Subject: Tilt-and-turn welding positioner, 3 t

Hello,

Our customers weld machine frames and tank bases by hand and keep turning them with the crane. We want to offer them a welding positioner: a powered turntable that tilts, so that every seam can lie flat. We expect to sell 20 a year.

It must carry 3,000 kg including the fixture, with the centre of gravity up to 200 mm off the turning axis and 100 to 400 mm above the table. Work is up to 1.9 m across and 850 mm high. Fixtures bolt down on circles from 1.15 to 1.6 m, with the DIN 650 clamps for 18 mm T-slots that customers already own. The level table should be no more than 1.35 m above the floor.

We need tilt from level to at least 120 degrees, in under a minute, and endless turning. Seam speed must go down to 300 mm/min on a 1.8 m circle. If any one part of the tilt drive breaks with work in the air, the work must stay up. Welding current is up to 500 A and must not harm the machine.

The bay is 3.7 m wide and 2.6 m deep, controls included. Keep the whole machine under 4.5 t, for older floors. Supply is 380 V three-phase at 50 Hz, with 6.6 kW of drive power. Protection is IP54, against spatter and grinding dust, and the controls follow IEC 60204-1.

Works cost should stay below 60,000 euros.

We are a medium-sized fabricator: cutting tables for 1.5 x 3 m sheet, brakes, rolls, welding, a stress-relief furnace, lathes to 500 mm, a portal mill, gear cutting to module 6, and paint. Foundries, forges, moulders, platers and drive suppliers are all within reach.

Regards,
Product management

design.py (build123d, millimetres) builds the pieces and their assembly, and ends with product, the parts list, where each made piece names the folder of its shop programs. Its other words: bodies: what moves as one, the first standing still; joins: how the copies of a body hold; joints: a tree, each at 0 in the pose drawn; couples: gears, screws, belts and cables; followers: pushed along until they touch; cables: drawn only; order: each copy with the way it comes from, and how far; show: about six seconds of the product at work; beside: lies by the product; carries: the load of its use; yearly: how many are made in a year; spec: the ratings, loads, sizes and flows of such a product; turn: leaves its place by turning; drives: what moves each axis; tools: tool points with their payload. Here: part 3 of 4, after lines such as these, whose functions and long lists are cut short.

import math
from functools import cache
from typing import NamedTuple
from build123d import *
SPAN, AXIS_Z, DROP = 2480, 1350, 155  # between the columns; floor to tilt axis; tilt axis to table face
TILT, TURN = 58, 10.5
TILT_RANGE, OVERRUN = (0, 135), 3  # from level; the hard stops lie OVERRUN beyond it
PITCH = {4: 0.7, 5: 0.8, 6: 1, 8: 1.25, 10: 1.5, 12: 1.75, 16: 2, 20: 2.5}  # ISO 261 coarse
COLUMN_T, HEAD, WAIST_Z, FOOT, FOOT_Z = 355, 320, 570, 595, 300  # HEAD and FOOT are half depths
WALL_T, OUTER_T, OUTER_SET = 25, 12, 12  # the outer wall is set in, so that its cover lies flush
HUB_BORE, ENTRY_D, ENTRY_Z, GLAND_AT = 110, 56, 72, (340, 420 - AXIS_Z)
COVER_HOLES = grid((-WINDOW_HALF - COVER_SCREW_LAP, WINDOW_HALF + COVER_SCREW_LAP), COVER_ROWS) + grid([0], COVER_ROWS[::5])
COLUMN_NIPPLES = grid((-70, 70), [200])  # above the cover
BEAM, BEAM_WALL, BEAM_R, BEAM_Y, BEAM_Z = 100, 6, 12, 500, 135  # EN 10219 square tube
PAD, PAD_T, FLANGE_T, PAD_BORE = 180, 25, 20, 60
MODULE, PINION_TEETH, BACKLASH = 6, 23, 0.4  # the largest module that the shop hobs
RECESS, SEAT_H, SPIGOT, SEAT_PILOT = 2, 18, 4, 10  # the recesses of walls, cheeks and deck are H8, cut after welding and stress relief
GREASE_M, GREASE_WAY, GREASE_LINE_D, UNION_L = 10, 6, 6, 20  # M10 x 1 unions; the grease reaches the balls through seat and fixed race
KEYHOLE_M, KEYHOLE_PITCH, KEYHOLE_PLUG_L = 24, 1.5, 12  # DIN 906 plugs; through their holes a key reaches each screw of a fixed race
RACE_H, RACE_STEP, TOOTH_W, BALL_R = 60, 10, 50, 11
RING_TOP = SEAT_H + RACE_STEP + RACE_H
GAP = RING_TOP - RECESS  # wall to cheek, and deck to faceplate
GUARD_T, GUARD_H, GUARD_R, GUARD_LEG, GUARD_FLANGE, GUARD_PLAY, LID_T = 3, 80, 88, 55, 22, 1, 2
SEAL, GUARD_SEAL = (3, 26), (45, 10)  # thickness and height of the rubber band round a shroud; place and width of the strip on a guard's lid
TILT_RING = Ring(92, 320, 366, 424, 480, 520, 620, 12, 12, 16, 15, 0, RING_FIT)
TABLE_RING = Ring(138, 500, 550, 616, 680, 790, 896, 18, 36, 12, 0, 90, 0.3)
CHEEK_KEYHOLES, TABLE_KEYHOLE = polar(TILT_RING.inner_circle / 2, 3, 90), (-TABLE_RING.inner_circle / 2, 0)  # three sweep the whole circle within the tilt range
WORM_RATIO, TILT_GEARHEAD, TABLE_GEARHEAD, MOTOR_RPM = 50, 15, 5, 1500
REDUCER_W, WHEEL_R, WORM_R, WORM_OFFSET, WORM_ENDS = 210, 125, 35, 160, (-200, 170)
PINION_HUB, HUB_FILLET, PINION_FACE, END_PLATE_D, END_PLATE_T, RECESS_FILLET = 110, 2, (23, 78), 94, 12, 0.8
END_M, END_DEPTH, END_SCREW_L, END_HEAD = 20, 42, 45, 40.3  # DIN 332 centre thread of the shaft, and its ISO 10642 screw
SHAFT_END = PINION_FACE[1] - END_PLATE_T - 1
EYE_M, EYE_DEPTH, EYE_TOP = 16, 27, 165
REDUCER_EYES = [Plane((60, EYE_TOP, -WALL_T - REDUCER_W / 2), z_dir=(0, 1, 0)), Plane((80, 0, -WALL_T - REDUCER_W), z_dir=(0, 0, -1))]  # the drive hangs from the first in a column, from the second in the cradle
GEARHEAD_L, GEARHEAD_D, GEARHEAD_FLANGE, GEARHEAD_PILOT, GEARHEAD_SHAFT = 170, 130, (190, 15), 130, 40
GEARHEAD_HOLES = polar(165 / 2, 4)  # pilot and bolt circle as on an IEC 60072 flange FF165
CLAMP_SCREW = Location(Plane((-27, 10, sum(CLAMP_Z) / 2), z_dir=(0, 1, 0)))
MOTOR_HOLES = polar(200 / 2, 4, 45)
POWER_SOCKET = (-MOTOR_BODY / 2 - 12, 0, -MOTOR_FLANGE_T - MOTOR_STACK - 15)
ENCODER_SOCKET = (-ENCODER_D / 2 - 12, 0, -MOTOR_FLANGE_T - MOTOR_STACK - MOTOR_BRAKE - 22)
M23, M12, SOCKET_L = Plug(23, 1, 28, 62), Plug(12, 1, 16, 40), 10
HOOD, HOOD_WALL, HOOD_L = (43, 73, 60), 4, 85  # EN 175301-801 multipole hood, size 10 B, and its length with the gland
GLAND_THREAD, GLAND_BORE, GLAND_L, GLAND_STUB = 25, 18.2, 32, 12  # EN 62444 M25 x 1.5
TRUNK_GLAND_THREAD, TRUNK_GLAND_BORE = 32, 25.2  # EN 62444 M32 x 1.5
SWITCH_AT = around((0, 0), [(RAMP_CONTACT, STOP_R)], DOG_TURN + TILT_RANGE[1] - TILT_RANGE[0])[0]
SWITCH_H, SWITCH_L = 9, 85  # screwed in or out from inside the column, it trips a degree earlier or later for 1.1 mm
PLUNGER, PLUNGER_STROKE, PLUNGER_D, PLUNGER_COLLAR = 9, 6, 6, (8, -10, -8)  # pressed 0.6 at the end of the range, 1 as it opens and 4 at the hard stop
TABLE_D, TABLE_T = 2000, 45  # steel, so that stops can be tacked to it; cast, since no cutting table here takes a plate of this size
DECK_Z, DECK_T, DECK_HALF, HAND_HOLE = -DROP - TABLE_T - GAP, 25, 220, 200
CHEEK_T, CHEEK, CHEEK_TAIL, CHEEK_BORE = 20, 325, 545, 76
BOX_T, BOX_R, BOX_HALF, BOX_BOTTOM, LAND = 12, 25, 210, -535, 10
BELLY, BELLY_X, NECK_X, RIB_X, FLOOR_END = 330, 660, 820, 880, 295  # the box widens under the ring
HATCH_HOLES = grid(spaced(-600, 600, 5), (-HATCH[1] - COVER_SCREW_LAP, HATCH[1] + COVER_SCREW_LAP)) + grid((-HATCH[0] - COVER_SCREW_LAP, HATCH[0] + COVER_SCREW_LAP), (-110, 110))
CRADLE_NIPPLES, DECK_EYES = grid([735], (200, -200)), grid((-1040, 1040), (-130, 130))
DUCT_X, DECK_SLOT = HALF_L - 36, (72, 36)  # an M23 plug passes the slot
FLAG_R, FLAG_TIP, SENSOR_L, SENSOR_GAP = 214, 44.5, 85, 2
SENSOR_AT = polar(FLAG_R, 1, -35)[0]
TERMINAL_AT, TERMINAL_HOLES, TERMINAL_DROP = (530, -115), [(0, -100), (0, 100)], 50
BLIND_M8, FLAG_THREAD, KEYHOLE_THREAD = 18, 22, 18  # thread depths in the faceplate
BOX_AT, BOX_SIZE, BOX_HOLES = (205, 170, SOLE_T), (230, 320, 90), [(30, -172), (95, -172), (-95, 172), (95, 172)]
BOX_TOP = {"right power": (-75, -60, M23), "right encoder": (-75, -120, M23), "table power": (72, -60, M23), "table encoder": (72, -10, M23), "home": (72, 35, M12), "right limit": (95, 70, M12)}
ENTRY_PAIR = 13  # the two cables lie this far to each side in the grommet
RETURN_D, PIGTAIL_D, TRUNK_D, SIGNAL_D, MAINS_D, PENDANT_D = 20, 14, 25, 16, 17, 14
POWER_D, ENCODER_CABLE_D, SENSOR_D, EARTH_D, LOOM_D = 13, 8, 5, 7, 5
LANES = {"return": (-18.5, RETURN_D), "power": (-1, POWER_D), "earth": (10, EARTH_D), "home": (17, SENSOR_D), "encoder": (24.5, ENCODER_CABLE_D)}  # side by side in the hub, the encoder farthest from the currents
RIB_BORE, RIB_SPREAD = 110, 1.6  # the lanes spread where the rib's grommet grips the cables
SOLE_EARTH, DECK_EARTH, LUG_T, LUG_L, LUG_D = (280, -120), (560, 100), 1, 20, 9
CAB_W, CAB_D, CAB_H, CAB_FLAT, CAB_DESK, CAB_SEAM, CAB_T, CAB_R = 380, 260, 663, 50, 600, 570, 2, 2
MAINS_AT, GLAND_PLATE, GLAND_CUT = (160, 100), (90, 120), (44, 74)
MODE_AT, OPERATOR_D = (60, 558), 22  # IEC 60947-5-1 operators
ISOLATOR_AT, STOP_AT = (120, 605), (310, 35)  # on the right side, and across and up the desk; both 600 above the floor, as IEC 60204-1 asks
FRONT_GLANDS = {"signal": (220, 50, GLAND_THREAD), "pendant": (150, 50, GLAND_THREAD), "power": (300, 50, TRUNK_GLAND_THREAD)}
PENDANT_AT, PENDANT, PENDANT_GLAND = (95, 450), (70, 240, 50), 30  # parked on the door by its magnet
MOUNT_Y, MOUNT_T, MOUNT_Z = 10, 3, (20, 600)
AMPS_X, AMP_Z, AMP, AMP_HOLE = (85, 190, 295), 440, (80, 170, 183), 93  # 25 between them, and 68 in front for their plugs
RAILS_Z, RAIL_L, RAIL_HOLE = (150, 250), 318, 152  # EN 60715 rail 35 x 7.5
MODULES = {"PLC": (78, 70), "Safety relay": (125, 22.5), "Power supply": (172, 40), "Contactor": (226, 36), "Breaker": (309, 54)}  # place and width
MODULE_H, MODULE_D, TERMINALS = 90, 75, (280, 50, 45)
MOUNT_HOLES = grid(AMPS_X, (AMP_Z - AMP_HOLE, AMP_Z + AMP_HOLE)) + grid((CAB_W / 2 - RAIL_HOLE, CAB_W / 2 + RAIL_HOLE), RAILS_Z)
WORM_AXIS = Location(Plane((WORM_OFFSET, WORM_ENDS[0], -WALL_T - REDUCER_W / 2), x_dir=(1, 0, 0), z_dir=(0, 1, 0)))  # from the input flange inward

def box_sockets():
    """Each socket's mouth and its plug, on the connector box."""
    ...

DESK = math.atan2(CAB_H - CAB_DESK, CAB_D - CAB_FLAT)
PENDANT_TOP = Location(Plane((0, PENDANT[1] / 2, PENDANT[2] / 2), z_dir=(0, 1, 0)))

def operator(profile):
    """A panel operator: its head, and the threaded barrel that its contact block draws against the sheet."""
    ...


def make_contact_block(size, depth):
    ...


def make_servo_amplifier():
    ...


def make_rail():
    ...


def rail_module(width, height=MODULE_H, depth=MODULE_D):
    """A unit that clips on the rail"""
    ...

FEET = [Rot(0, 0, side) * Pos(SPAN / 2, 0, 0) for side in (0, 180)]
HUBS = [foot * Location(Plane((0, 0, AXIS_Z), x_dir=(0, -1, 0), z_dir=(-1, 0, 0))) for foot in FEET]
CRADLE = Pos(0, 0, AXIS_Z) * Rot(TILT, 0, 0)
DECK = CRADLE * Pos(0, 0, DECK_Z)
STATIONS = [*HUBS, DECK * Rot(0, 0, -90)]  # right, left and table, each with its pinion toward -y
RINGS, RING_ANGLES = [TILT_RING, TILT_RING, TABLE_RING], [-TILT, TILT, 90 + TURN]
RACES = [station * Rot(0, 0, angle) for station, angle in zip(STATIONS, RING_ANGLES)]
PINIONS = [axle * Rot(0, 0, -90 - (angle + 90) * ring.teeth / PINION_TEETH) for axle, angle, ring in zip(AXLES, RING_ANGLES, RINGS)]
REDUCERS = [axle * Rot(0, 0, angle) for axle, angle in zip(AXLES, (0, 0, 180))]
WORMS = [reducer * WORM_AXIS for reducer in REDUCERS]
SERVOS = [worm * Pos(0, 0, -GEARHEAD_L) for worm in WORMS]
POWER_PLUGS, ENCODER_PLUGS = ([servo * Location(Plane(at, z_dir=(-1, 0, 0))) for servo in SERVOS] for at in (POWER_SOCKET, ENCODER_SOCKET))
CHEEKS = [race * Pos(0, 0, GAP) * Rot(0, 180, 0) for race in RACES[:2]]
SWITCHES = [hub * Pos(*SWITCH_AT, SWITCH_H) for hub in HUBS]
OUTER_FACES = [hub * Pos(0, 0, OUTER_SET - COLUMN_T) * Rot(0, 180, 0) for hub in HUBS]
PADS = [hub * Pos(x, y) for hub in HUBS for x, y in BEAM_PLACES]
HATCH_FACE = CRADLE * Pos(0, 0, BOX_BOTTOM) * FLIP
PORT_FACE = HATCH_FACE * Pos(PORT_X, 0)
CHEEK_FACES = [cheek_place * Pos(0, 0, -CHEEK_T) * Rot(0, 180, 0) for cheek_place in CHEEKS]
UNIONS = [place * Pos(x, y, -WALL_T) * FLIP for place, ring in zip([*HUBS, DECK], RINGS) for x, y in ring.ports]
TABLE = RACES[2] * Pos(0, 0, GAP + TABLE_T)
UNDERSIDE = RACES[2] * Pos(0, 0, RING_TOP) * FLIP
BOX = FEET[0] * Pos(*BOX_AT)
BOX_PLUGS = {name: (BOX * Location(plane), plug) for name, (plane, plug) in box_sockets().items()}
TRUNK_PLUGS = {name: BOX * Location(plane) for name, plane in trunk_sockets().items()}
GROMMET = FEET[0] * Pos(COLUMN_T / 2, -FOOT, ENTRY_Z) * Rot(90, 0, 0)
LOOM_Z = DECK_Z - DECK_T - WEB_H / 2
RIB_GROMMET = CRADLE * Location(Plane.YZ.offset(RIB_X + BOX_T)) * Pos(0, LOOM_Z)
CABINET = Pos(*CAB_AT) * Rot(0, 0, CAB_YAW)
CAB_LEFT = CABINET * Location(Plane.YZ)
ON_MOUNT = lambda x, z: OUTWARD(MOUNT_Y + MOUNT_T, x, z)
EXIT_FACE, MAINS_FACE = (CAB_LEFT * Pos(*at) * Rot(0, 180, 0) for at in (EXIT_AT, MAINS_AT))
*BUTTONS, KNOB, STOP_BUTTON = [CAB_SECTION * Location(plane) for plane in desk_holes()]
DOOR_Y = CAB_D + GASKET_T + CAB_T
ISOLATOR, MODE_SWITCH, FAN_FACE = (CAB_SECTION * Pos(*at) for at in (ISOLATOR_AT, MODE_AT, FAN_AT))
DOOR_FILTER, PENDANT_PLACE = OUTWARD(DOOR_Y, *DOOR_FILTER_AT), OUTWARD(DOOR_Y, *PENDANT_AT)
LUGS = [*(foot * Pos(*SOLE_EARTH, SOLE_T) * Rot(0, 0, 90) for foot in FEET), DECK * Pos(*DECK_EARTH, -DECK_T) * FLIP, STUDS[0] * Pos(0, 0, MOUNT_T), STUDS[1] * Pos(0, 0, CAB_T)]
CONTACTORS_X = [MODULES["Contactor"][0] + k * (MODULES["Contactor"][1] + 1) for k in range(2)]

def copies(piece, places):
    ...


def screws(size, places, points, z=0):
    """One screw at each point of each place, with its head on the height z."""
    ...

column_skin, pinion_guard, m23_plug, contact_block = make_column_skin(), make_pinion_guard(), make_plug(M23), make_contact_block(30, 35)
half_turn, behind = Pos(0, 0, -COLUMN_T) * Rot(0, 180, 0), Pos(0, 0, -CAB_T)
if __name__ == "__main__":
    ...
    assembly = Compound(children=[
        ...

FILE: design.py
        *copies(contact_block, [button * behind for button in BUTTONS]),  # Contact block
        STOP_BUTTON * behind * contact_block,  # Stop contact block-1
        KNOB * operator([(15, 0), (15, 5), (11, 5), (10, 16), (0, 16)]),  # Speed knob-1
        KNOB * behind * contact_block,  # Speed potentiometer-1
        ISOLATOR * operator([(22, 0), (22, 6), (9, 8), (7, 32), (0, 32)]),  # Isolator handle-1
        ISOLATOR * behind * make_contact_block(50, 45),  # Isolator-1
        *copies(make_servo_amplifier(), [ON_MOUNT(x, AMP_Z) for x in AMPS_X]),  # Servo amplifier
        *screws(("ISO7380", 5, 8), [ON_MOUNT(x, AMP_Z) for x in AMPS_X], [(0, -AMP_HOLE), (0, AMP_HOLE)], 3),  # Amplifier screw
        *copies(make_rail(), [ON_MOUNT(CAB_W / 2, z) for z in RAILS_Z]),  # Rail
        *screws(("ISO7380", 5, 8), [ON_MOUNT(CAB_W / 2, z) for z in RAILS_Z], [(-RAIL_HOLE, 0), (RAIL_HOLE, 0)], 1),  # Rail screw
        ON_MOUNT(CAB_W / 2, RAILS_Z[0]) * rail_module(*TERMINALS),  # Terminal strip-1
        ON_MOUNT(MODULES["PLC"][0], RAILS_Z[1]) * rail_module(MODULES["PLC"][1]),  # PLC-1
        ON_MOUNT(MODULES["Safety relay"][0], RAILS_Z[1]) * rail_module(MODULES["Safety relay"][1]),  # Safety relay-1
        ON_MOUNT(MODULES["Power supply"][0], RAILS_Z[1]) * rail_module(MODULES["Power supply"][1]),  # Power supply-1
        *copies(rail_module(MODULES["Contactor"][1]), [ON_MOUNT(x, RAILS_Z[1]) for x in CONTACTORS_X]),  # Contactor
        ON_MOUNT(MODULES["Breaker"][0], RAILS_Z[1]) * rail_module(MODULES["Breaker"][1]),  # Breaker-1
    ])


# ================================================================ the product
def point(place, *at):
    return list((place * Pos(*at)).position) if at else list(place.position)


def way(place, *along):
    return list((place * Pos(*along)).position - place.position)


def names(piece, first, count=1):
    return [f"{piece}-{k}" for k in range(first, first + count)]


def share(piece, k, count):
    """The copies of a piece that belong to the k-th of several like places, counted from 0."""
    return names(piece, k * count + 1, count)


def made(piece, material="mild steel S235", finish="#1590cf paint", **more):
    return {piece: {"folder": piece.lower().replace(" ", "_"), "material": material, "finish": finish, **more}}


def bought(piece, name, finish="steel", **more):
    return {piece: {"bought": name, "finish": finish, **more}}


def standard(name, *pieces, finish="zinc steel"):
    return {piece: {"bought": name, "finish": finish} for piece in pieces}


def thread(d, pitch, start, end, male=False):
    return {"male": male, "d": d, "pitch": pitch, "from": list(start), "to": list(end)}


def tapped(m, points, z0, z1, place=Pos()):
    return [thread(m, PITCH[m], point(place, x, y, z0), point(place, x, y, z1)) for x, y in points]


def fine(m, pitch, points, z0, z1):
    return [thread(m, pitch, (x, y, z0), (x, y, z1)) for x, y in points]


def screwed_in(m, pitch, length):
    return [thread(m, pitch, (0, 0, 0), (0, 0, -length), male=True)]


def socket_thread(plane, plug):
    return thread(plug.thread, plug.pitch, plane.origin, plane.origin + plane.z_dir * SOCKET_L, male=True)


def slewing_ring(axis, ring, inner_kg, outer_kg):
    name = f"four-point ball slewing ring {ring.race} x {RACE_H + RACE_STEP}, {ring.teeth} teeth module {MODULE}, hardened and ground, with lip seals and grease ways in its mounting face"
    holes = tapped(ring.outer_thread, ring.outer_holes, RING_TOP, RING_TOP - 2.25 * ring.outer_thread)
    return {**bought(f"{axis} ring inner race", name, material="alloy steel 42CrMo4", grams=1000 * inner_kg),
            **bought(f"{axis} ring gear", name, material="alloy steel 42CrMo4", grams=1000 * outer_kg, threads=holes),
            **bought(f"{axis} ring lower seal", name, "black rubber", material="rubber NBR"),
            **bought(f"{axis} ring upper seal", name, "black rubber", material="rubber NBR")}


def gearhead(axis, ratio):
    name = f"planetary gearbox size 142, {ratio}:1, with clamping hub"
    return {**bought(f"{axis} gearhead case", name, "grey paint", grams=11000, threads=tapped(12, MOTOR_HOLES, -GEARHEAD_L, 28 - GEARHEAD_L)),
            **bought(f"{axis} gearhead input", name, grams=1800, threads=tapped(8, [(0, 0)], -11, -38, CLAMP_SCREW)), **bought(f"{axis} gearhead output", name, grams=3200)}


def panel_operator(piece, name, finish):
    return bought(piece, name, finish, material="PA6-GF30", threads=[thread(OPERATOR_D, 1, (0, 0, 0), (0, 0, -12), male=True)])


def plug_piece(piece, name, plug):
    return bought(piece, name, "nickel", grams=4 * plug.d, threads=[thread(plug.thread, plug.pitch, (0, 0, 0), (0, 0, SOCKET_L))])


CREAM, REDUCER = "#eeeedb paint", f"worm reducer size {WORM_OFFSET}, {WORM_RATIO}:1, self-locking, 3000 N m, with output flange, splined shaft and eye-bolt threads, sealed IP54, oil ISO VG 220"
SERVO = "AC servo motor 400 V 2.2 kW, 1500 rpm, 14 N m, with 24 V spring brake and multi-turn absolute encoder"
SWITCH = "roller plunger limit switch M12 x 1, 24 V, spring return, two positive-break contacts, 1 mm pretravel, 5 mm overtravel, with lead"
BUTTON, SPEED = "push button 22, 24 V", "panel potentiometer 22, 10 k, with knob"
STOP, MAIN_SWITCH = "emergency stop button 22, 24 V, latching, two channels", "rotary isolator switch, 3 poles 400 V 32 A"
MODE, HAND_UNIT = "key switch 22, 24 V, three positions", "hand pendant 24 V, IP65, with two-channel emergency stop, hold-to-run buttons, speed knob, holding magnet and 8 m lead"
HOOD_PLUG = "multipole hood EN 175301-801 size 10 B, IP65, with locking clip and screen frame, "
S355 = "structural steel S355"
WALL_THREADS = fine(12, 1, [SWITCH_AT], 0, -WALL_T) + fine(GREASE_M, 1, TILT_RING.ports, -RECESS, -WALL_T)
CHEEK_THREADS = fine(KEYHOLE_M, KEYHOLE_PITCH, CHEEK_KEYHOLES, 0, -CHEEK_T)
BLOCK_THREAD = [thread(OPERATOR_D, 1, (0, 0, 0), (0, 0, -12))]
pieces = {}
for name in ("Sole plate", "Entry skin", "Column skin", "Head diaphragm", "Waist rib", "Foot diaphragm", "Inner foot rib", "Outer foot rib", "Lifting pad", "Column cover",
             "Beam pad", "Beam flange", "Beam tube", "Tilt shroud", "Tilt shroud flange", "Pinion guard", "Guard lid", "Guard flange", "Cradle web", "Cradle rib",
             "Switch cam", "Gusset", "Cradle cover", "Port cover", "Cable duct", "Duct cap", "Table skirt", "Table skirt flange"):
    pieces |= made(name)
for name in ("Cabinet shell", "Cabinet front", "Cabinet left side", "Cabinet right side", "Cabinet panel", "Mounting plate", "Cabinet door", "Gland plate"):
    pieces |= made(name, "steel DC01", CREAM)
pieces |= {
    **made("Right bearing wall", S355, threads=WALL_THREADS), **made("Left bearing wall", S355, threads=WALL_THREADS),
    **made("Right cheek", S355, threads=CHEEK_THREADS), **made("Left cheek", S355, threads=CHEEK_THREADS), **made("Stop block", S355), **made("Stop dog", S355),
    **made("Outer wall", threads=fine(GREASE_M, 1, COLUMN_NIPPLES, 0, OUTER_T)), **made("Cradle floor", threads=fine(GREASE_M, 1, CRADLE_NIPPLES, 0, BOX_T)),

    **made("Deck", threads=fine(12, 1, [SENSOR_AT], 0, -DECK_T) + fine(GREASE_M, 1, TABLE_RING.ports, -RECESS, -DECK_T)), **made("Beam shim", "steel DC01", "zinc steel"),
    **{name: made(name, "foam", "black rubber")[name] for name in ("Column gasket", "Cradle gasket", "Port gasket", "Duct gasket", "Door gasket", "Gland gasket")},  # closed-cell EPDM
    **made("Tilt seat", finish="steel"), **made("Table seat", finish="steel"),
    **made("Pinion", "case-hardening steel 16MnCr5", "steel"), **made("End plate", "steel C45", "blackened steel"),
    **made("Faceplate", "cast steel", "#56625c steel", threads=tapped(12, [(FLAG_R, 0)], RECESS - TABLE_T, RECESS - TABLE_T + FLAG_THREAD) + fine(KEYHOLE_M, KEYHOLE_PITCH, [TABLE_KEYHOLE], 0, -KEYHOLE_THREAD)),
    **made("Centre plug", finish="#b0382e paint"), **made("Return ring", "copper", "copper"),
    **made("Shoe holder", "phenolic laminate", "brown plastic"), **made("Shoe spring", "spring steel", "steel"),
    **slewing_ring("Tilt", TILT_RING, 27, 38), **slewing_ring("Table", TABLE_RING, 46, 103),
    **bought("Reducer case", REDUCER, "#1590cf paint", material="cast iron", grams=78000, threads=tapped(10, GEARHEAD_HOLES, 0, 20, WORM_AXIS) + [hole for plane in REDUCER_EYES for hole in tapped(EYE_M, [(0, 0)], 0, -EYE_DEPTH, Location(plane))]),
    **bought("Reducer worm", REDUCER, grams=9500), **bought("Reducer output", REDUCER, grams=31000, threads=tapped(END_M, [(0, 0)], SHAFT_END, SHAFT_END - END_DEPTH)),
    **gearhead("Tilt", TILT_GEARHEAD), **gearhead("Table", TABLE_GEARHEAD),
    **bought("Servo stator", SERVO, "black paint", grams=16500, threads=[socket_thread(Plane(at, z_dir=(-1, 0, 0)), M23) for at in (POWER_SOCKET, ENCODER_SOCKET)]),
    **bought("Servo rotor", SERVO, grams=6500),
    **bought("Grease union", "straight union M10 x 1 for a grease line of 6", "zinc steel", grams=20, threads=screwed_in(GREASE_M, 1, 8)),
    **bought("Grease nipple", "bulkhead grease nipple DIN 71412, M10 x 1, for a line of 6", "zinc steel", grams=20, threads=screwed_in(GREASE_M, 1, 12)),
    **{name: bought(name, "socket screw plug DIN 906 M24 x 1.5", finish, material="free-cutting steel 11SMnPb30", threads=screwed_in(KEYHOLE_M, KEYHOLE_PITCH, KEYHOLE_PLUG_L))[name]
       for name, finish in (("Cheek plug", "#1590cf paint"), ("Faceplate plug", "steel"))},
    **standard("ISO4026 M20x30", "Roof plug", finish="#1590cf paint"), **standard("ISO4026 M20x25", "Deck plug", finish="#1590cf paint"),
    **standard("ISO4026 M16x25", "Levelling screw", finish="#1590cf paint"), **standard("ISO4026 M8x25", "Cover peg"),
    **bought("Limit switch", SWITCH, "nickel", grams=55, threads=[thread(12, 1, (0, 0, -1), (0, 0, -SWITCH_L), male=True)]), **bought("Switch plunger", SWITCH, grams=5),
    **bought("Home sensor", "inductive sensor M12 x 1, 24 V, 4 mm range", "nickel", grams=40, threads=[thread(12, 1, (0, 0, 0), (0, 0, -SENSOR_L), male=True)]),
    **bought("Sensor nut", "lock nut M12 x 1", "nickel", material="brass C360", threads=[thread(12, 1, (0, 0, 0), (0, 0, 4))]),
    **bought("Return shoe", "copper-graphite brush 40 x 40 with silicone-insulated 50 mm2 pigtail, 250 A", "copper", grams=330),
    **bought("Return terminal", "insulated copper terminal block 500 A", "copper", grams=1800),
    **bought("Return plug", "welding cable plug EN 60974-12, 120 mm2, 500 A", "black rubber", grams=250),
    **bought("Connector box", "connector box IP65 with two multipole bases, keyed M23 and M12 sockets and an earth bar, 400 V 18 A", "grey paint", grams=3500, threads=[socket_thread(*s) for s in box_sockets().values()]),
    **plug_piece("Servo power plug", "keyed power plug M23, 8 poles, 630 V 28 A", M23), **plug_piece("Servo encoder plug", "keyed signal plug M23, 12 poles", M23),
    **bought("Trunk plug", HOOD_PLUG + "16 poles 500 V 16 A and an earth module for 16 mm2", "grey paint", grams=350), **bought("Signal plug", HOOD_PLUG + "42 poles 250 V 10 A", "grey paint", grams=300),
    **plug_piece("Box plug", "keyed plug M23 with power or signal insert", M23),
    **plug_piece("Sensor plug", "keyed sensor plug M12, 4 poles", M12),
    **bought("Drain plug", "blanking plug 6.6", "black rubber", material="rubber NBR"),
    **{name: bought(name, f"rubber sealing band {SEAL[0]} x {SEAL[1]} for a shroud of {d}", "black rubber", material="rubber NBR")[name] for name, d in (("Shroud seal", TILT_RING.shroud), ("Skirt seal", TABLE_RING.shroud))},
    **bought("Guard seal", f"rubber sealing strip {GUARD_SEAL[1]} x {GAP - GUARD_H - LID_T}", "black rubber", material="rubber NBR"),
    **bought("Grommet", "two-hole cable grommet 56", "black rubber", material="rubber NBR"),
    **bought("Rib grommet", "five-hole cable grommet 110", "black rubber", material="rubber NBR"),
    **bought("Deck grommet", "oval five-hole cable grommet 72 x 36", "black rubber", material="rubber NBR"),
    **bought("Entry cleat", "split clamp block for two cables, 25 and 20", "black plastic", material="PA6-GF30"), **standard("ISO4762 M8x80", "Entry cleat screw"),
    **bought("Pigtail cleat", "split stand-off clamp block for a cable of 14", "black plastic", material="PA6-GF30"), **standard("ISO4762 M6x80", "Pigtail cleat screw"),
    **{name: bought(name, f"rubber edge sleeve {d}", "black rubber", material="rubber NBR")[name] for name, d in (("Hub sleeve", HUB_BORE), ("Cheek sleeve", CHEEK_BORE), ("Beam sleeve", PAD_BORE))},
    **bought("Cover spacer", "spacer 8.4 x 14 x 4", "zinc steel", material="mild steel S235"), **bought("Cabinet spacer", "spacer 4.3 x 8 x 4", "zinc steel", material="mild steel S235"),
    **bought("Earth lug", "toothed ring terminal M6, 16 mm2", "nickel", material="copper"),
    **standard("ISO4762 M6x12", "Earth screw"), **standard("STUD M6x10", "Earth stud"), **standard("STUD M4x16", "Door peg"), **standard("ISO4032 M6", "Earth nut"),
    **standard("CLINCH M4", "Door nut", "Side nut", "Filter nut"), **standard("CLINCH M5", "Plate nut"),
    **bought("Gland", "cable gland M25 x 1.5", "nickel", grams=60, threads=[thread(GLAND_THREAD, 1.5, (0, 0, 0), (0, 0, -GLAND_STUB), male=True)]),
    **bought("Gland nut", "gland lock nut M25 x 1.5", "nickel", grams=15, threads=[thread(GLAND_THREAD, 1.5, (0, 0, 0), (0, 0, 6))]),
    **bought("Trunk gland", "cable gland M32 x 1.5", "nickel", grams=90, threads=screwed_in(TRUNK_GLAND_THREAD, 1.5, GLAND_STUB)),
    **bought("Trunk gland nut", "gland lock nut M32 x 1.5", "nickel", grams=22, threads=[thread(TRUNK_GLAND_THREAD, 1.5, (0, 0, 0), (0, 0, 6))]),
    **bought("Filter fan", "filter fan 150, 24 V 7 W, 60 m3/h, IP54", "dark grey plastic", grams=450),
    **bought("Exit filter", "exit filter with mat, IP54", "dark grey plastic", grams=50), **bought("Door filter", "exit filter 150 with mat, IP54", "dark grey plastic", grams=130),
    **bought("Pendant", HAND_UNIT, "yellow plastic", grams=700, threads=[thread(OPERATOR_D, 1, point(PENDANT_TOP), point(PENDANT_TOP, 0, 0, -12))]), **panel_operator("Pendant stop", HAND_UNIT, "red plastic"),
    **panel_operator("Mode switch", MODE, "black plastic"), **bought("Mode contact block", MODE, "grey plastic", grams=35, threads=BLOCK_THREAD),
    **panel_operator("Push button", BUTTON, "black plastic"), **bought("Contact block", BUTTON, "grey plastic", grams=35, threads=BLOCK_THREAD),
    **panel_operator("Emergency stop", STOP, "red plastic"), **bought("Stop contact block", STOP, "grey plastic", grams=35, threads=BLOCK_THREAD),
    **panel_operator("Speed knob", SPEED, "black plastic"), **bought("Speed potentiometer", SPEED, "grey plastic", grams=35, threads=BLOCK_THREAD),
    **panel_operator("Isolator handle", MAIN_SWITCH, "black plastic"), **bought("Isolator", MAIN_SWITCH, "grey plastic", grams=180, threads=BLOCK_THREAD),
    **bought("Servo amplifier", "servo drive 400 V 2.2 kW, 6 A, 18 A peak, with separate 400 V control supply, fault contact, filter, braking resistor, brake output and safe torque off", "dark grey plastic", grams=2900),
    **bought("Rail", "top-hat rail EN 60715 35 x 7.5", "zinc steel", material="galvanised steel DX51D"),
    **bought("Terminal strip", "clip-on terminal blocks 500 V 32 A with earth terminals", "grey plastic", grams=500),
    **bought("PLC", "clip-on PLC 24 V with EtherCAT, 16 inputs and two analogue inputs", "grey plastic", grams=300), **bought("Safety relay", "clip-on safety relay 24 V, two channels, delayed", "yellow plastic", grams=200),
    **bought("Power supply", "clip-on power supply 400 V to 24 V 5 A", "grey plastic", grams=650), **bought("Contactor", "clip-on contactor 400 V 25 A, 24 V coil", "grey plastic", grams=400),
    **bought("Breaker", "clip-on circuit breaker 3 poles 400 V C16", "white plastic", grams=350),
    **standard("ISO7380 M8x16", "Column cover screw", "Cradle cover screw", "Port screw", "Box screw"), **standard("ISO7380 M8x20", "Duct screw"), **standard("ISO4762 M6x16", "Shroud screw", "Skirt screw"),
    **standard("ISO4762 M16x45", "Beam screw", "Cheek screw", finish="#1590cf paint"),
    **standard("ISO4762 M16x200", "Reducer screw"), **standard("ISO4762 M6x12", "Guard screw", finish="#1590cf paint"),
    **standard("ISO4762 M16x90", "Tilt ring screw", "Table ring screw"),  # class 10.9; they take the whole thread of wall and deck, and stand out behind
    **standard("ISO4762 M10x30", "Gearhead screw"), **standard("ISO4762 M12x40", "Servo screw"),
    **bought("End plate screw", f"countersunk socket screw M{END_M} x {END_SCREW_L}, 10.9, with thread-locking patch", "zinc steel", material="bolt steel 23MnB4",
             threads=[thread(END_M, PITCH[END_M], (0, 0, -END_PLATE_T), (0, 0, -END_SCREW_L), male=True)]),
    **standard("ISO4762 M12x50", "Faceplate screw"), **standard("ISO4762 M8x25", "Plug screw", "Terminal screw", "Clamp screw"), **standard("ISO4762 M8x20", "Return ring screw"),
    **standard("ISO4762 M6x20", "Holder screw"), **bought("Holder washer", "large washer ISO 7093 M6", "zinc steel", material="mild steel S235"), **standard("ISO4017 M12x55", "Home flag"), **standard("ISO4032 M12", "Flag nut"),
    **standard("ISO7380 M4x8", "Fan screw"), **standard("ISO7380 M4x10", "Door screw", "Gland plate screw"),
    **standard("ISO7380 M5x8", "Amplifier screw", "Rail screw")}

# ---------------------------------------------------------------- bodies, joints and gearing
SIDES = ["right", "left", "table"]
GEARHEADS = ["Tilt gearhead {}-1", "Tilt gearhead {}-2", "Table gearhead {}-1"]
RING_PARTS = ["Tilt ring {}-1", "Tilt ring {}-2", "Table ring {}-1"]
SEATS = ["Tilt seat-1", "Tilt seat-2", "Table seat-1"]
SHROUDS = [("Tilt shroud-1", "Tilt shroud flange-1"), ("Tilt shroud-2", "Tilt shroud flange-2"), ("Table skirt-1", "Table skirt flange-1")]
RIM_SEALS = ["Shroud seal-1", "Shroud seal-2", "Skirt seal-1"]
WALLS, CHEEK_NAMES = ["Right bearing wall-1", "Left bearing wall-1"], ["Right cheek-1", "Left cheek-1"]
SKINS = [["Entry skin-1", "Column skin-1"], ["Column skin-2", "Column skin-3"]]
RING_SCREWS = [share("Tilt ring screw", 0, TILT_RING.inner_count), share("Tilt ring screw", 1, TILT_RING.inner_count), names("Table ring screw", 1, TABLE_RING.inner_count)]
SHROUD_SCREWS = [share("Shroud screw", 0, 6), share("Shroud screw", 1, 6), names("Skirt screw", 1, 6)]
HATCH_SPACERS = names("Cover spacer", 2 * len(COVER_HOLES) + 1, len(HATCH_HOLES))
PORT_SPACERS, DUCT_SPACERS = (names("Cover spacer", 2 * len(COVER_HOLES) + len(HATCH_HOLES) + first, 4) for first in (1, 5))
RAIL_UNITS = ["PLC-1", "Safety relay-1", "Power supply-1", "Contactor-1", "Contactor-2", "Breaker-1"]

bodies = {
    "frame": ["Sole plate-1"],
    "cradle": [*CHEEK_NAMES, "Deck-1", "Cradle floor-1", *names("Cradle web", 1, 2), *names("Cradle rib", 1, 2), *names("Gusset", 1, 4), *names("Stop dog", 1, 2),
               *names("Tilt ring gear", 1, 2), *names("Tilt ring upper seal", 1, 2), *names("Cheek screw", 1, 2 * TILT_RING.outer_count),
               "Cradle gasket-1", *HATCH_SPACERS, "Cradle cover-1", *names("Cradle cover screw", 1, len(HATCH_HOLES)), *share("Cover peg", 2, 2), *names("Drain plug", 1, 8),
               "Port gasket-1", *PORT_SPACERS, "Port cover-1", *names("Port screw", 1, 4), "Duct gasket-1", *DUCT_SPACERS, "Cable duct-1", "Duct cap-1", *names("Duct screw", 1, 4), "Deck grommet-1",
               *names("Switch cam", 1, 2), *names("Cheek plug", 1, 6), *names("Deck plug", 1, 4), *share("Grease union", 2, 2), *share("Grease nipple", 2, 2),
               "Table seat-1", "Table ring inner race-1", "Table ring lower seal-1", *RING_SCREWS[2], *SHROUDS[2], RIM_SEALS[2], *SHROUD_SCREWS[2],
               "Pinion guard-3", "Guard lid-3", "Guard seal-3", "Guard flange-3", *share("Guard screw", 2, 3), "Rib grommet-1", "Cheek sleeve-1", "Earth lug-3", "Earth screw-3",
               "Reducer case-3", *share("Reducer screw", 2, 4), "Table gearhead case-1", *share("Gearhead screw", 2, 4), "Servo stator-3", *share("Servo screw", 2, 4),
               "Servo power plug-3", "Servo encoder plug-3", *names("Shoe holder", 1, 2), *names("Holder washer", 1, 4), *names("Holder screw", 1, 4), *names("Shoe spring", 1, 2), *names("Return shoe", 1, 2),
               "Return terminal-1", *names("Terminal screw", 1, 2), *names("Pigtail cleat", 1, 2), *names("Pigtail cleat screw", 1, 4), "Home sensor-1", "Sensor nut-3", "Sensor plug-4"],
    "table": ["Faceplate-1", "Faceplate plug-1", "Table ring gear-1", "Table ring upper seal-1", *names("Faceplate screw", 1, TABLE_RING.outer_count), "Centre plug-1", *names("Plug screw", 1, 4),
              "Return ring-1", *names("Return ring screw", 1, 6), "Home flag-1", "Flag nut-1"]}


def hinge(name, on, moves, place, **more):
    return {"name": name, "type": "hinge", "on": on, "moves": moves, "at": point(place), "axis": way(place, 0, 0, 1), **more}


joints = [hinge("tilt", "frame", "cradle", CRADLE * Rot(0, 90, 0), range=[end - TILT for end in TILT_RANGE]), hinge("turn", "cradle", "table", TABLE)]
couples = []
for k, side in enumerate(SIDES):
    on, n, head = "cradle" if side == "table" else "frame", k + 1, GEARHEADS[k].format
    bodies |= {f"{side} pinion": [f"Pinion-{n}", f"Reducer output-{n}", f"End plate-{n}", f"End plate screw-{n}"],
               f"{side} worm": [f"Reducer worm-{n}", head("output")], f"{side} rotor": [f"Servo rotor-{n}", head("input"), f"Clamp screw-{n}"]}
    joints += [hinge(f"{side} {part}", on, f"{side} {part}", places[k]) for part, places in (("pinion", PINIONS), ("worm", WORMS), ("rotor", SERVOS))]
    couples += [{"follows": f"{side} pinion", "drive": "turn" if side == "table" else "tilt", "ratio": (1 if side == "right" else -1) * RINGS[k].teeth / PINION_TEETH, "between": [f"Pinion-{n}", RING_PARTS[k].format("gear")]},
                {"follows": f"{side} worm", "drive": f"{side} pinion", "ratio": WORM_RATIO, "between": [f"Reducer worm-{n}", f"Reducer output-{n}"], "unit": True},
                {"follows": f"{side} rotor", "drive": f"{side} worm", "ratio": TABLE_GEARHEAD if side == "table" else TILT_GEARHEAD, "between": [head("input"), head("output")], "unit": True}]
followers = []
for k, side in enumerate(SIDES[:2]):
    bodies[f"{side} plunger"] = [f"Switch plunger-{k + 1}"]
    joints.append(hinge(f"{side} plunger", "frame", f"{side} plunger", SWITCHES[k]) | {"type": "slide", "range": [-PLUNGER_STROKE, 0]})
    followers.append({"joint": f"{side} plunger", "between": [f"Switch plunger-{k + 1}", f"Switch cam-{k + 1}"], "toward": 1})
TILT_RATIO = TILT_GEARHEAD * WORM_RATIO * TILT_RING.teeth / PINION_TEETH
TURN_RATIO = TABLE_GEARHEAD * WORM_RATIO * TABLE_RING.teeth / PINION_TEETH

# ---------------------------------------------------------------- joins: MAG fillet and butt welds, and TIG on the cabinet
# The beads are left undrawn: 10 mm fillets all round the stops, 6 mm on the other plate, and flush seams on the cabinet
# A head diaphragm is welded to its bearing wall from below, clear of the tips of the ring screws
seams = []
for k, wall in enumerate(WALLS):
    n = k + 1
    seams += [(f"Sole plate-{n}", other) for other in (wall, *SKINS[k], f"Outer wall-{n}")] + [tuple(SKINS[k])]
    seams += [(skin_name, other) for skin_name in SKINS[k] for other in (wall, f"Outer wall-{n}", f"Head diaphragm-{n}", f"Foot diaphragm-{n}")]
    seams += [(wall, other) for other in (f"Head diaphragm-{n}", f"Waist rib-{n}", f"Foot diaphragm-{n}", f"Stop block-{n}", *share("Beam pad", k, 2))] + [(f"Waist rib-{n}", SKINS[k][1])]
    seams += [(f"Outer wall-{n}", f"{level}-{n}") for level in ("Head diaphragm", "Waist rib", "Foot diaphragm")]
    seams += [(rib, other) for kind, count, side in (("Inner", 3, wall), ("Outer", 2, f"Outer wall-{n}")) for rib in share(f"{kind} foot rib", k, count) for other in (side, f"Sole plate-{n}")]
    seams += [(f"Lifting pad-{n}", skin_name) for skin_name in SKINS[k]] + [(f"Switch cam-{n}", f"Stop dog-{n}")]
    seams += [(CHEEK_NAMES[k], other) for other in ("Deck-1", "Cradle floor-1", *names("Cradle web", 1, 2), *share("Gusset", k, 2), f"Stop dog-{n}")]
    seams += [(f"Cradle web-{n}", other) for other in ("Deck-1", "Cradle floor-1", *names("Cradle rib", 1, 2))] + [("Deck-1", other) for other in (f"Cradle rib-{n}", *share("Gusset", k, 2))]
    seams += [(f"Cradle rib-{n}", "Cradle floor-1")]
BEAM_FLANGES = [("Beam flange-1", "Beam flange-4"), ("Beam flange-2", "Beam flange-3")]
seams += [(f"Beam tube-{k + 1}", flange) for k in range(2) for flange in BEAM_FLANGES[k]]
seams += [("Cable duct-1", "Duct cap-1")]
for k, (band, flange) in enumerate(SHROUDS):
    seams += [(band, flange), (f"Pinion guard-{k + 1}", f"Guard lid-{k + 1}"), (f"Pinion guard-{k + 1}", f"Guard flange-{k + 1}")]
seams += [(f"Cabinet {side} side-1", other) for side in ("left", "right") for other in ("Cabinet shell-1", "Cabinet front-1", "Mounting plate-1")]
seams += [("Cabinet shell-1", "Cabinet front-1"), ("Cabinet shell-1", "Cabinet panel-1")]
# A rail unit grips its rail by a spring clip of its own, which is left undrawn
joins = [[*pair, "weld"] for pair in seams] + [[unit, "Rail-2", "clamp"] for unit in RAIL_UNITS] + [["Terminal strip-1", "Rail-1", "clamp"], ["Grommet-1", "Entry skin-1", "snap"]]
joins += [[plug, cheek_name, "press"] for k, cheek_name in enumerate(CHEEK_NAMES) for plug in share("Drain plug", k, 4)]
joins += [[hood, "Connector box-1", "clamp"] for hood in ("Trunk plug-1", "Signal plug-1")] + [["Pendant-1", "Cabinet door-1", "magnet"]]
joins += [["Rib grommet-1", "Cradle rib-1", "snap"], ["Deck grommet-1", "Deck-1", "snap"], ["Hub sleeve-1", WALLS[0], "press"], ["Cheek sleeve-1", CHEEK_NAMES[0], "press"]]
joins += [[name, wall, "press"] for k, wall in enumerate(WALLS) for name in share("Beam sleeve", k, 2)]
CLINCHED = {"Cabinet front-1": names("Door nut", 1, 6) + names("Door peg", 1, 2), "Cabinet left side-1": names("Side nut", 1, 8), "Cabinet right side-1": names("Side nut", 9, 4),
            "Mounting plate-1": [*names("Plate nut", 1, len(MOUNT_HOLES)), "Earth stud-1"], "Cabinet door-1": [*names("Filter nut", 1, 4), "Earth stud-2"]}
joins += [[part, sheet, "press"] for sheet, parts in CLINCHED.items() for part in parts]
joins += [pair for k, rim in enumerate(RIM_SEALS) for pair in ([rim, SHROUDS[k][0], "glue"], [f"Guard seal-{k + 1}", f"Guard lid-{k + 1}", "glue"])]
# Screws hold these faces; they are only wetted with flange sealant, which keeps water from the rooms behind them
for ring_part, seat, below, above in zip(RING_PARTS, SEATS, [*WALLS, "Deck-1"], [*CHEEK_NAMES, "Faceplate-1"]):
    joins += [[seat, below, "glue"], [seat, ring_part.format("inner race"), "glue"], [ring_part.format("gear"), above, "glue"]]
joins += [[flange, below, "glue"] for k, below in enumerate([*WALLS, "Deck-1"]) for flange in (SHROUDS[k][1], f"Guard flange-{k + 1}")]
joins += [["Centre plug-1", "Faceplate-1", "glue"], ["Cable duct-1", "Deck-1", "glue"], *[[f"Beam shim-{n}", f"Beam {part}-{n}", "glue"] for n in range(1, len(PADS) + 1) for part in ("pad", "flange")]]
# The gearhead's shaft is keyed in the worm, with a transition fit H7/m6 that is drawn as a light press
for k, head in enumerate(GEARHEADS):
    joins += [[head.format("input"), f"Servo rotor-{k + 1}", "clamp"], [f"Reducer worm-{k + 1}", head.format("output"), "press"]]


# ---------------------------------------------------------------- order of assembly
# After welding, columns and cradle are stress-relieved and their ring seats are cut, those of both cheeks in one set-up, so that they are in line. They are lifted
# by eye bolts in their M20 threads, and the faceplate by eyes in its T-slots. The cradle hangs in the crane until both columns stand on their levelling screws,
# with no pull on the rings; the shims are then picked, and the soles grouted. Every screw of rings, drives and beams is set with medium thread locker, cut edges
def put(copies, place=None, along=(0, 0, 1), travel=120):
    step = {"put": [copies] if isinstance(copies, str) else list(copies)}
    return step | ({"from": way(place, *along), "travel": travel} if place else {})


def lead(copies, place, *moves):
    """A way in of several straight moves, given from the piece's place outward."""
    return put(copies) | {"path": [way(place, *move) for move in moves]}


def group(name, *steps):
    return {"group": name, "steps": list(steps)}


BACK, X, Y = (0, 0, -1), (1, 0, 0), (0, 1, 0)


def ring_steps(k):
    station, (band, flange) = STATIONS[k], SHROUDS[k]
    return [put(SEATS[k], station), put([RING_PARTS[k].format(part) for part in ("inner race", "gear", "lower seal", "upper seal")], station), put(RING_SCREWS[k], station),
            group(f"{SIDES[k]} shroud", put(flange), put(band, station), put(RIM_SEALS[k], station)), put(f"@{SIDES[k]} shroud", station), put(SHROUD_SCREWS[k], station)]


def drive_steps(k):
    """The drive is joined on the bench with its pinion. It hangs by an eye bolt from the boom of a shop crane, and slides in through the service opening on two
    guide studs in its screw holes; it comes out the same way, with the ring in place."""
    n, head, worm, station = k + 1, GEARHEADS[k].format, WORMS[k], STATIONS[k]
    return [group(f"{SIDES[k]} drive", put([f"Reducer case-{n}", f"Reducer worm-{n}", f"Reducer output-{n}"]),
                  put(f"Pinion-{n}", station), put(f"End plate-{n}", station), put(f"End plate screw-{n}", station),
                  put([head("case"), head("input"), head("output")], worm, BACK), put(share("Gearhead screw", k, 4), worm, BACK, 40),
                  put([f"Servo stator-{n}", f"Servo rotor-{n}"], worm, BACK), put(share("Servo screw", k, 4), worm, BACK, 50), put(f"Clamp screw-{n}", worm * CLAMP_SCREW)),
            lead(f"@{SIDES[k]} drive", REDUCERS[k], (0, 0, -110), (-25, -25, 0), (0, 0, -400)), put(share("Reducer screw", k, 4), station, BACK, 400),
            put(f"Servo power plug-{n}", POWER_PLUGS[k], travel=20), put(f"Servo encoder plug-{n}", ENCODER_PLUGS[k], travel=20),
            group(f"{SIDES[k]} guard", put(f"Guard flange-{n}"), put(f"Pinion guard-{n}", station), put(f"Guard lid-{n}", station), put(f"Guard seal-{n}", station)),
            put(f"@{SIDES[k]} guard", station), put(share("Guard screw", k, 3), station)]


def column_steps(k):
    n, foot, hub = k + 1, FEET[k], HUBS[k]
    return [put(f"Sole plate-{n}"), put(WALLS[k], foot), put(SKINS[k][0], foot, (0, -1, 0), 400), put(SKINS[k][1], foot, Y, 400),
            put([f"Head diaphragm-{n}", f"Waist rib-{n}", f"Foot diaphragm-{n}", f"Lifting pad-{n}"], foot, X, 400), put(f"Outer wall-{n}", foot, X),
            put(share("Inner foot rib", k, 3), hub), put(share("Outer foot rib", k, 2), foot, X),
            put([*share("Beam pad", k, 2), f"Stop block-{n}"], hub), *[lead(parts, hub, (0, 0, -80), (0, -40, 0), (0, 0, -350)) for parts in ([f"Limit switch-{n}", f"Switch plunger-{n}"], f"Sensor nut-{n}")],
            put(share("Beam sleeve", k, 2), hub), *[lead(f"Earth {part}-{n}", foot, (0, 0, 100), (400, 0, 0)) for part in ("lug", "screw")],
            put(share("Levelling screw", k, 4), foot, travel=40), put(share("Grease union", k, 2), hub, BACK, 400),
            put([*share("Grease nipple", k, 2), *share("Cover peg", k, 2)], OUTER_FACES[k], travel=40), *ring_steps(k), *drive_steps(k)]


def box_plug_steps():
    kinds, counts = {M23: "Box", M12: "Sensor"}, {M23: 0, M12: 0}
    steps = [lead(hood, BOX, (0, -15, 0), (0, 0, 75), (400, 0, 0)) for hood in ("Signal plug-1", "Trunk plug-1")]
    for name, (place, plug) in BOX_PLUGS.items():
        counts[plug] += 1
        over_box = [] if name in BOX_TOP else [(0, 0, 75), (0, -200, 0)]
        steps.append(lead(f"{kinds[plug]} plug-{counts[plug]}", BOX, way(place, 0, 0, 15), *over_box, (400, 0, 0)))
    return steps


order = [
    *column_steps(0),
    lead("Connector box-1", BOX, (0, 0, 70), (0, -BOX_AT[1], 0), (400, 0, 0)), lead(names("Box screw", 1, 4), BOX, (0, 0, 125), (0, -120, 0), (400, 0, 0)), *box_plug_steps(),
    lead("Entry cleat-1", BOX, (0, 0, 75), (0, 180, 0), (400, 0, 0)), lead(names("Entry cleat screw", 1, 2), BOX, (0, 0, 90), (0, 180, 0), (400, 0, 0)),
    put("Grommet-1", GROMMET, travel=30), put("Gland-4", HUBS[0], travel=30), put("Hub sleeve-1", HUBS[0]),
    group("cradle", put("Deck-1"), put(names("Cradle rib", 1, 2), DECK, BACK), put(names("Cradle web", 1, 2), DECK, BACK, 250), put("Cradle floor-1", DECK, BACK),
          put(CHEEK_NAMES[0], DECK, X), put(CHEEK_NAMES[1], DECK, (-1, 0, 0)), put(names("Gusset", 1, 4), DECK), put("Stop dog-1", DECK, X), put("Stop dog-2", DECK, (-1, 0, 0)),
          *[step for k, place in enumerate(CHEEKS) for step in (put(f"Switch cam-{k + 1}", place), put(share("Drain plug", k, 4), place), put(share("Cheek plug", k, 3), place, BACK, 30))],
          put("Cheek sleeve-1", CHEEKS[0]), put("Rib grommet-1", RIB_GROMMET, BACK, 40), put("Deck grommet-1", DECK, travel=40),
          *[lead(name, DECK, (0, 0, -30), (-x / 4, -y / 4, 0), (0, 0, -250)) for name, (x, y) in zip(share("Grease union", 2, 2), TABLE_RING.ports)],
          put([*share("Grease nipple", 2, 2), *share("Cover peg", 2, 2)], HATCH_FACE, travel=40), *ring_steps(2), *drive_steps(2),
          *[step for k in range(2) for step in (group(f"shoe {k + 1}", put(f"Shoe holder-{k + 1}"), put(f"Shoe spring-{k + 1}", DECK), put(f"Return shoe-{k + 1}", DECK)), put(f"@shoe {k + 1}", DECK, BACK, 350))],
          put(names("Holder washer", 1, 4), DECK, BACK, 250), put(names("Holder screw", 1, 4), DECK, BACK, 250),
          put("Home sensor-1", DECK, BACK, 300), put("Sensor nut-3", DECK, BACK, 250), put("Sensor plug-4", DECK, BACK, 20),
          put(["Return terminal-1", *names("Pigtail cleat", 1, 2), "Earth lug-3"], DECK, BACK, 250),
          put([*names("Terminal screw", 1, 2), *names("Pigtail cleat screw", 1, 4), "Earth screw-3"], DECK, BACK, 250)),
    put("@cradle", HUBS[0]), lead(share("Cheek screw", 0, TILT_RING.outer_count), RACES[0], (0, 0, 60), (0, 700, 0)),
    group("left column", *column_steps(1)), put("@left column", HUBS[1], BACK), lead(share("Cheek screw", 1, TILT_RING.outer_count), RACES[1], (0, 0, 60), (0, 700, 0))]
for k, side in enumerate((-1, 1)):
    order += [group(f"beam {k + 1}", put(f"Beam tube-{k + 1}"), put(BEAM_FLANGES[k][0], HUBS[0], BACK), put(BEAM_FLANGES[k][1], HUBS[1], BACK)), put(f"@beam {k + 1}", FEET[0], (0, side, 0), 250),
              put([flange.replace("flange", "shim") for flange in BEAM_FLANGES[k]], FEET[0], travel=200)]
order += [
    put(share("Beam screw", 0, 8), HUBS[0], travel=60), put(share("Beam screw", 1, 8), HUBS[1], travel=60),
    put(names("Roof plug", 1, 4), FEET[0], travel=40), put(names("Deck plug", 1, 4), DECK, travel=40),
    group("duct", put("Cable duct-1"), put("Duct cap-1", DECK)), put("Duct gasket-1", CHEEK_FACES[0]), put(DUCT_SPACERS, CHEEK_FACES[0], travel=200),
    put("@duct", CHEEK_FACES[0]), put(names("Duct screw", 1, 4), CHEEK_FACES[0], travel=200),
    group("faceplate", put("Faceplate-1"), put("Faceplate plug-1", TABLE, travel=30), put(["Centre plug-1", "Return ring-1"], UNDERSIDE), put([*names("Plug screw", 1, 4), *names("Return ring screw", 1, 6)], UNDERSIDE),
          group("flag", put("Home flag-1"), put("Flag nut-1", TABLE, travel=40)), put("@flag", UNDERSIDE)),
    put("@faceplate", TABLE, travel=600), put(names("Faceplate screw", 1, TABLE_RING.outer_count), TABLE),
    put("Cradle gasket-1", HATCH_FACE), put(HATCH_SPACERS, HATCH_FACE, travel=30), put("Cradle cover-1", HATCH_FACE), put(names("Cradle cover screw", 1, len(HATCH_HOLES)), HATCH_FACE, travel=30),
    put("Port gasket-1", PORT_FACE), put(PORT_SPACERS, PORT_FACE, travel=30), put("Port cover-1", PORT_FACE), put(names("Port screw", 1, 4), PORT_FACE, travel=30)]
for k, face in enumerate(OUTER_FACES):
    order += [put(f"Column gasket-{k + 1}", face), put(share("Cover spacer", k, len(COVER_HOLES)), face, travel=30), put(f"Column cover-{k + 1}", face),
              put(share("Column cover screw", k, len(COVER_HOLES)), face, travel=30)]
order += [
    *[group(f"{side} side", put(f"Cabinet {side} side-1"), put(CLINCHED[f"Cabinet {side} side-1"], face, BACK, 20)) for side, face in (("left", EXIT_FACE), ("right", FAN_FACE))],
    group("plate", put("Mounting plate-1"), put(CLINCHED["Mounting plate-1"], CABINET, (0, -1, 0), 20)),
    group("front", put("Cabinet front-1"), put(CLINCHED["Cabinet front-1"], CABINET, (0, -1, 0), 20)),
    group("cabinet", put("Cabinet shell-1"), put("Cabinet panel-1", CABINET, Y, 60), put("@left side", CAB_LEFT, BACK), put("@right side", CAB_LEFT),
          put("@plate", CABINET, BACK, CAB_H), put("@front", CABINET, (0, 1, -1)),
          put("Exit filter-1", EXIT_FACE), put(share("Fan screw", 2, 4), EXIT_FACE),
          put("Gland gasket-1", MAINS_FACE), put(names("Cabinet spacer", 7, 4), MAINS_FACE), put("Gland plate-1", MAINS_FACE), put(names("Gland plate screw", 1, 4), MAINS_FACE),
          put("Gland-1", MAINS_FACE), lead("Gland nut-1", CABINET, (100, 0, 0), (0, 0, 150), (0, 200, 0)),
          put([*names("Gland", 2, 2), "Trunk gland-1"], CABINET, Y), lead([*names("Gland nut", 2, 2), "Trunk gland nut-1"], CABINET, (0, -30, 0), (0, 0, 150), (0, 200, 0)),
          put([*names("Push button", 1, len(BUTTONS)), "Speed knob-1", "Emergency stop-1"], KNOB),
          lead([*names("Contact block", 1, len(BUTTONS)), "Speed potentiometer-1", "Stop contact block-1"], CABINET, (0, -15 * math.sin(DESK), -15 * math.cos(DESK)), (0, 0, -200), (0, CAB_D, 0)),
          put(["Isolator handle-1", "Mode switch-1"], ISOLATOR), lead(["Isolator-1", "Mode contact block-1"], CABINET, (-15, 0, 0), (0, 0, -150), (-30, 0, 0), (0, CAB_D, 0)),
          put([*names("Rail", 1, 2), *names("Servo amplifier", 1, 3)], CABINET, Y, CAB_D), put([*names("Rail screw", 1, 4), *names("Amplifier screw", 1, 6)], CABINET, Y, CAB_D),
          put([*RAIL_UNITS, "Terminal strip-1", "Earth lug-4"], CABINET, Y, CAB_D), put("Earth nut-1", CABINET, Y, CAB_D),
          put("Filter fan-1", FAN_FACE), put(share("Fan screw", 0, 4), FAN_FACE),
          group("door", put("Cabinet door-1"), put(names("Filter nut", 1, 4), DOOR_FILTER, BACK, 15), put(["Earth stud-2", "Door filter-1"], DOOR_FILTER), put(share("Fan screw", 1, 4), DOOR_FILTER),
                put("Earth lug-5", DOOR_FILTER, BACK, 15), put("Earth nut-2", DOOR_FILTER, BACK, 15)),
          put("Door gasket-1", DOOR_FILTER), put(names("Cabinet spacer", 1, 6), DOOR_FILTER), put("@door", DOOR_FILTER), put(names("Door screw", 1, 6), DOOR_FILTER),
          put(["Pendant-1", "Pendant stop-1"], PENDANT_PLACE)),
    put("@cabinet", CABINET, (0, -1, 0), 300), put("Return plug-1", CABINET, travel=60)]


# ---------------------------------------------------------------- cables
def run(body, corners, radius):
    """A cable's points along straight lines from corner to corner, with bends of that radius."""
    corners = [Vector(*c) for c in corners]
    ways = [(b - a).normalized() for a, b in zip(corners, corners[1:])]
    points = [(corners[0], ways[0])]
    for corner, before, after in zip(corners[1:], ways, ways[1:]):
        reach = radius * math.tan(math.radians(before.get_angle(after)) / 2)
        points += [(corner - before * reach, before), (corner + after * reach, after)]
    points.append((corners[-1], ways[-1]))
    return [[body, list(p), list(d)] for k, (p, d) in enumerate(points) if k == 0 or (p - points[k - 1][0]).length > 1]


def cable(d, *runs, finish="black rubber"):
    return {"d": d, "finish": finish, "through": [spot for body, corners in runs for spot in run(body, corners, 3.4 * d)]}


def within(place, *corners):
    return [point(place, *corner) for corner in corners]


def tail(place, plug=M23, *further):
    """Where a cable leaves its plug, and points further out on the same line."""
    return within(place, *[(0, 0, plug.length + reach) for reach in (0, *further)])


def in_foot(place, plug=M23):
    return (FEET[0].inverse() * place * Pos(0, 0, plug.length)).position


HUB_X = SPAN / 2 - GAP + 12


def through_hub(name, start, drop_x, rest, **more):
    """Through the rib's grommet, up the duct and through the right ring; it twists from there to the foot, as it hangs free in the column."""
    across, d = LANES[name]
    spread, (_, y, z) = RIB_SPREAD * across, point(CRADLE, 0, across, 0)
    cradle = start + within(CRADLE, (RIB_X - 80, spread, LOOM_Z), (RIB_X + 50, spread, LOOM_Z), (RIB_X + 130, across, LOOM_Z), (DUCT_X, across, LOOM_Z), (DUCT_X, across, 0), (HUB_X, across, 0))
    return cable(d, ("cradle", cradle), ("frame", within(FEET[0], (drop_x - 80, y, z), (drop_x, y, z), (drop_x, y, 780)) + rest), **more)


def from_lug(k, reach):
    return within(LUGS[k], (LUG_L, 0, LUG_D / 2), (LUG_L + reach, 0, LUG_D / 2))


def earth_wire(corners):
    return cable(EARTH_D, ("frame", corners), finish="yellow rubber")


def down_to(name):
    x, y, _ = in_foot(*BOX_PLUGS[name])
    return within(FEET[0], (x, y, 480)) + tail(*BOX_PLUGS[name])


def to_right_servo(plug_place, name):
    x, y, _ = in_foot(*BOX_PLUGS[name])
    return tail(plug_place) + within(FEET[0], (x, y, in_foot(plug_place).Z)) + tail(*BOX_PLUGS[name])


def from_switch(k, y):
    return within(HUBS[k], (*SWITCH_AT, SWITCH_H - SWITCH_L), (*SWITCH_AT, -110), (-90, -110, -110), (-90, -110, -300), (-90, -600, -300), (-y, -850, -300))


def through_beam(start, name, aside, rise):
    """From the left foot through the rear base beam to the connector box."""
    x, y, z = Vector(*start[-1])
    end_x, _, end_z = in_foot(*BOX_PLUGS[name])
    lane, level = BEAM_Y + aside, BEAM_Z + rise
    return start + [(x, y, level), (x, lane, level)] + within(FEET[0], (40, lane, level), (end_x, lane, end_z)) + tail(*BOX_PLUGS[name])


def from_operator(place, aside):
    return [Vector(p) + Vector(way(CABINET, aside, 0, 0)) for p in within(place, (0, 0, -CAB_T - 35), (0, 0, -62))]


def loom(*corners):
    return cable(LOOM_D, ("frame", within(CABINET, *corners)), finish="grey rubber")


def grease_line(k, body, corners):
    return cable(GREASE_LINE_D, (body, within(UNIONS[k], (0, 0, UNION_L)) + corners), finish="white plastic")


def from_hood(name, reach):
    return within(TRUNK_PLUGS[name], (0, 0, HOOD_L), (0, 0, HOOD_L + reach))


def into_cabinet(name, reach):
    """Through a gland in the front to the terminal strip."""
    x, z, _ = FRONT_GLANDS[name]
    return within(CABINET, (x, CAB_D + reach, z), (x, CAB_D / 2, z), (x, STRIP_Y, STRIP_TOP - TERMINALS[1]))

GEAR_Y, GEAR_TOP, GEAR_LOW, STRIP_TOP, STRIP_Y = 55, RAILS_Z[1] + MODULE_H / 2, RAILS_Z[1] - MODULE_H / 2, RAILS_Z[0] + TERMINALS[1] / 2, 35
AMP_TOP = AMP_Z + AMP[1] / 2
MODULE_X = {name: x for name, (x, _) in MODULES.items()}
BAR_Z, BOX_FRONT_Y, STRIP_FACE = DECK_Z - DECK_T - TERMINAL_DROP, BOX_AT[1] - BOX_SIZE[1] / 2, MOUNT_Y + MOUNT_T + TERMINALS[2]
ENTRY_X = [COLUMN_T / 2 - ENTRY_PAIR, COLUMN_T / 2 + ENTRY_PAIR]
SWITCH_Y = in_foot(*BOX_PLUGS["right limit"]).Y
STRIP_END, MODULE_FACE = (CAB_W + TERMINALS[0]) / 2, MOUNT_Y + MOUNT_T + MODULE_D
PENDANT_END = (0, -PENDANT[1] / 2 - PENDANT_GLAND, PENDANT[2] / 2)

# Supply rails
#   3 x 380 V 50 Hz, 11 A: mains cord 4 x 10 mm2, isolator, C16 breaker, two contactors in series, terminal strip, the power stages of three servo amplifiers.
#   380 V between two phases, 0.3 A: from the breaker, ahead of the contactors, in 1.5 mm2 by the terminal strip to the control supply of each amplifier. It keeps
#     their logic, encoders, bus and fault contacts alive while the contactors are open.
#   Earth, sized for the filters' leakage (EN 61800-5-1): the cord's 10 mm2 core goes to the terminal strip, and 16 mm2 from there to a stud on the cabinet, a stud on
#     its door and, in the power trunk, to the bar in the connector box. Each column and the cradle have 16 mm2 from that bar, and each servo a core in its power cable.
#   24 V, 5 A, short-circuit proof: from the power supply behind the breaker; PLC, relay, coils, three brakes of 0.9 A, safe-torque-off inputs, switches, sensor and fan take 4.2 A.
#   5 V, 0.2 A: from each amplifier to its encoder.
#   Welding return, 500 A: bare faceplate, return ring, two shoes with insulated 50 mm2 pigtails in cleats, return terminal, 120 mm2 cable, plug to the welding set.
#     Holders, pigtails and terminal are insulated from the cradle, so that no welding current crosses a race or flows in an earth wire.
# Loads and inputs
#   Right, left and table servo (6 A, 18 A peak) with their brakes: amplifiers 1, 2 and 3 and their brake outputs, by the power trunk, the connector box and a screened
#     cable of 4 x 1.5 + 2 x 0.75 mm2 each. In the trunk each motor's three cores and each brake's pair have a screen of their own: 15 poles, and the earth.
#   Amplifiers 1 and 2 run as a gantry pair that shares the torque. Their fault contacts lie in series with the stop circuit, so that neither drives against the other's worm.
#     These are closed while the control supply is on and no fault stands; open contactors count as no fault, so the relay can be reset before they close.
#   Three encoders (8 poles each), two limit switches and the home sensor: by the signal trunk, in screened pairs on 35 of its 42 poles, the box and a cable each.
#   A bus from the PLC runs through all three amplifiers. The home sensor, six buttons, the speed knob and those of the pendant are PLC inputs; the tilt runs only
#     while a button is held, and the PLC stops it at the ends of its range.
#   Emergency stops on desk and pendant, and both limit switches: in series in both channels of the safety relay, which ramps the amplifiers down, then opens their
#     safe-torque-off inputs and drops both contactors, so that the brakes close. The right switch opens just past level, the left one just past 135 degrees.
#   Key switch: gives the buttons to the desk or to the pendant, or bridges the limit switches while it is held, to drive off them. Fan: 24 V at the terminal strip.
cables = [
    cable(MAINS_D, ("frame", within(CABINET, (-215, -30, 9), (-120, MAINS_AT[0] - 20, MAINS_AT[1] - 10), (-70, *MAINS_AT), (290, *MAINS_AT), (290, MAINS_AT[0], 270),
                                    (357, ISOLATOR_AT[0], 345), (357, ISOLATOR_AT[0], ISOLATOR_AT[1] - 25)))),
    cable(TRUNK_D, ("frame", from_hood("power", 60) + within(FEET[0], (ENTRY_X[0], -260, ENTRY_Z), (ENTRY_X[0], -FOOT - 70, ENTRY_Z), (20, -FOOT - 150, TRUNK_D / 2)) + into_cabinet("power", 180))),
    cable(SIGNAL_D, ("frame", from_hood("signal", 260) + within(FEET[0], (120, -GLAND_AT[0], AXIS_Z + GLAND_AT[1]), (-60, -GLAND_AT[0], AXIS_Z + GLAND_AT[1]), (-125, -490, 250), (-200, -610, 215))
                     + into_cabinet("signal", 180))),
    cable(PENDANT_D, ("frame", within(PENDANT_PLACE, PENDANT_END) + within(CABINET, (PENDANT_AT[0], DOOR_Y + PENDANT[2] / 2, 7), (70, 450, 7), (150, 520, 7)) + into_cabinet("pendant", 120))),
    *[grease_line(2 * k + j, "frame", within(hub, (x, y, -180), (nipple_x, 40, -180), (nipple_x, nipple_y, -180), (nipple_x, nipple_y, OUTER_SET + UNION_L - COLUMN_T)))
      for k, hub in enumerate(HUBS) for j, ((x, y), (nipple_x, nipple_y)) in enumerate(zip(TILT_RING.ports, COLUMN_NIPPLES[::-1]))],
    *[grease_line(4 + j, "cradle", within(DECK, (x, y, -70), (640, y, -70), (*nipple, -70), (*nipple, BOX_BOTTOM + UNION_L - DECK_Z))) for j, ((x, y), nipple) in enumerate(zip(TABLE_RING.ports, CRADLE_NIPPLES))],
    cable(POWER_D, ("frame", to_right_servo(POWER_PLUGS[0], "right power")), finish="orange rubber"),
    cable(ENCODER_CABLE_D, ("frame", to_right_servo(ENCODER_PLUGS[0], "right encoder")), finish="green rubber"),
    cable(SENSOR_D, ("frame", from_switch(0, SWITCH_Y) + tail(*BOX_PLUGS["right limit"]))),
    cable(POWER_D, ("frame", through_beam(tail(POWER_PLUGS[1], M23, 120), "left power", -10, -8)), finish="orange rubber"),
    cable(ENCODER_CABLE_D, ("frame", through_beam(tail(ENCODER_PLUGS[1], M23, 50), "left encoder", 6, 10)), finish="green rubber"),
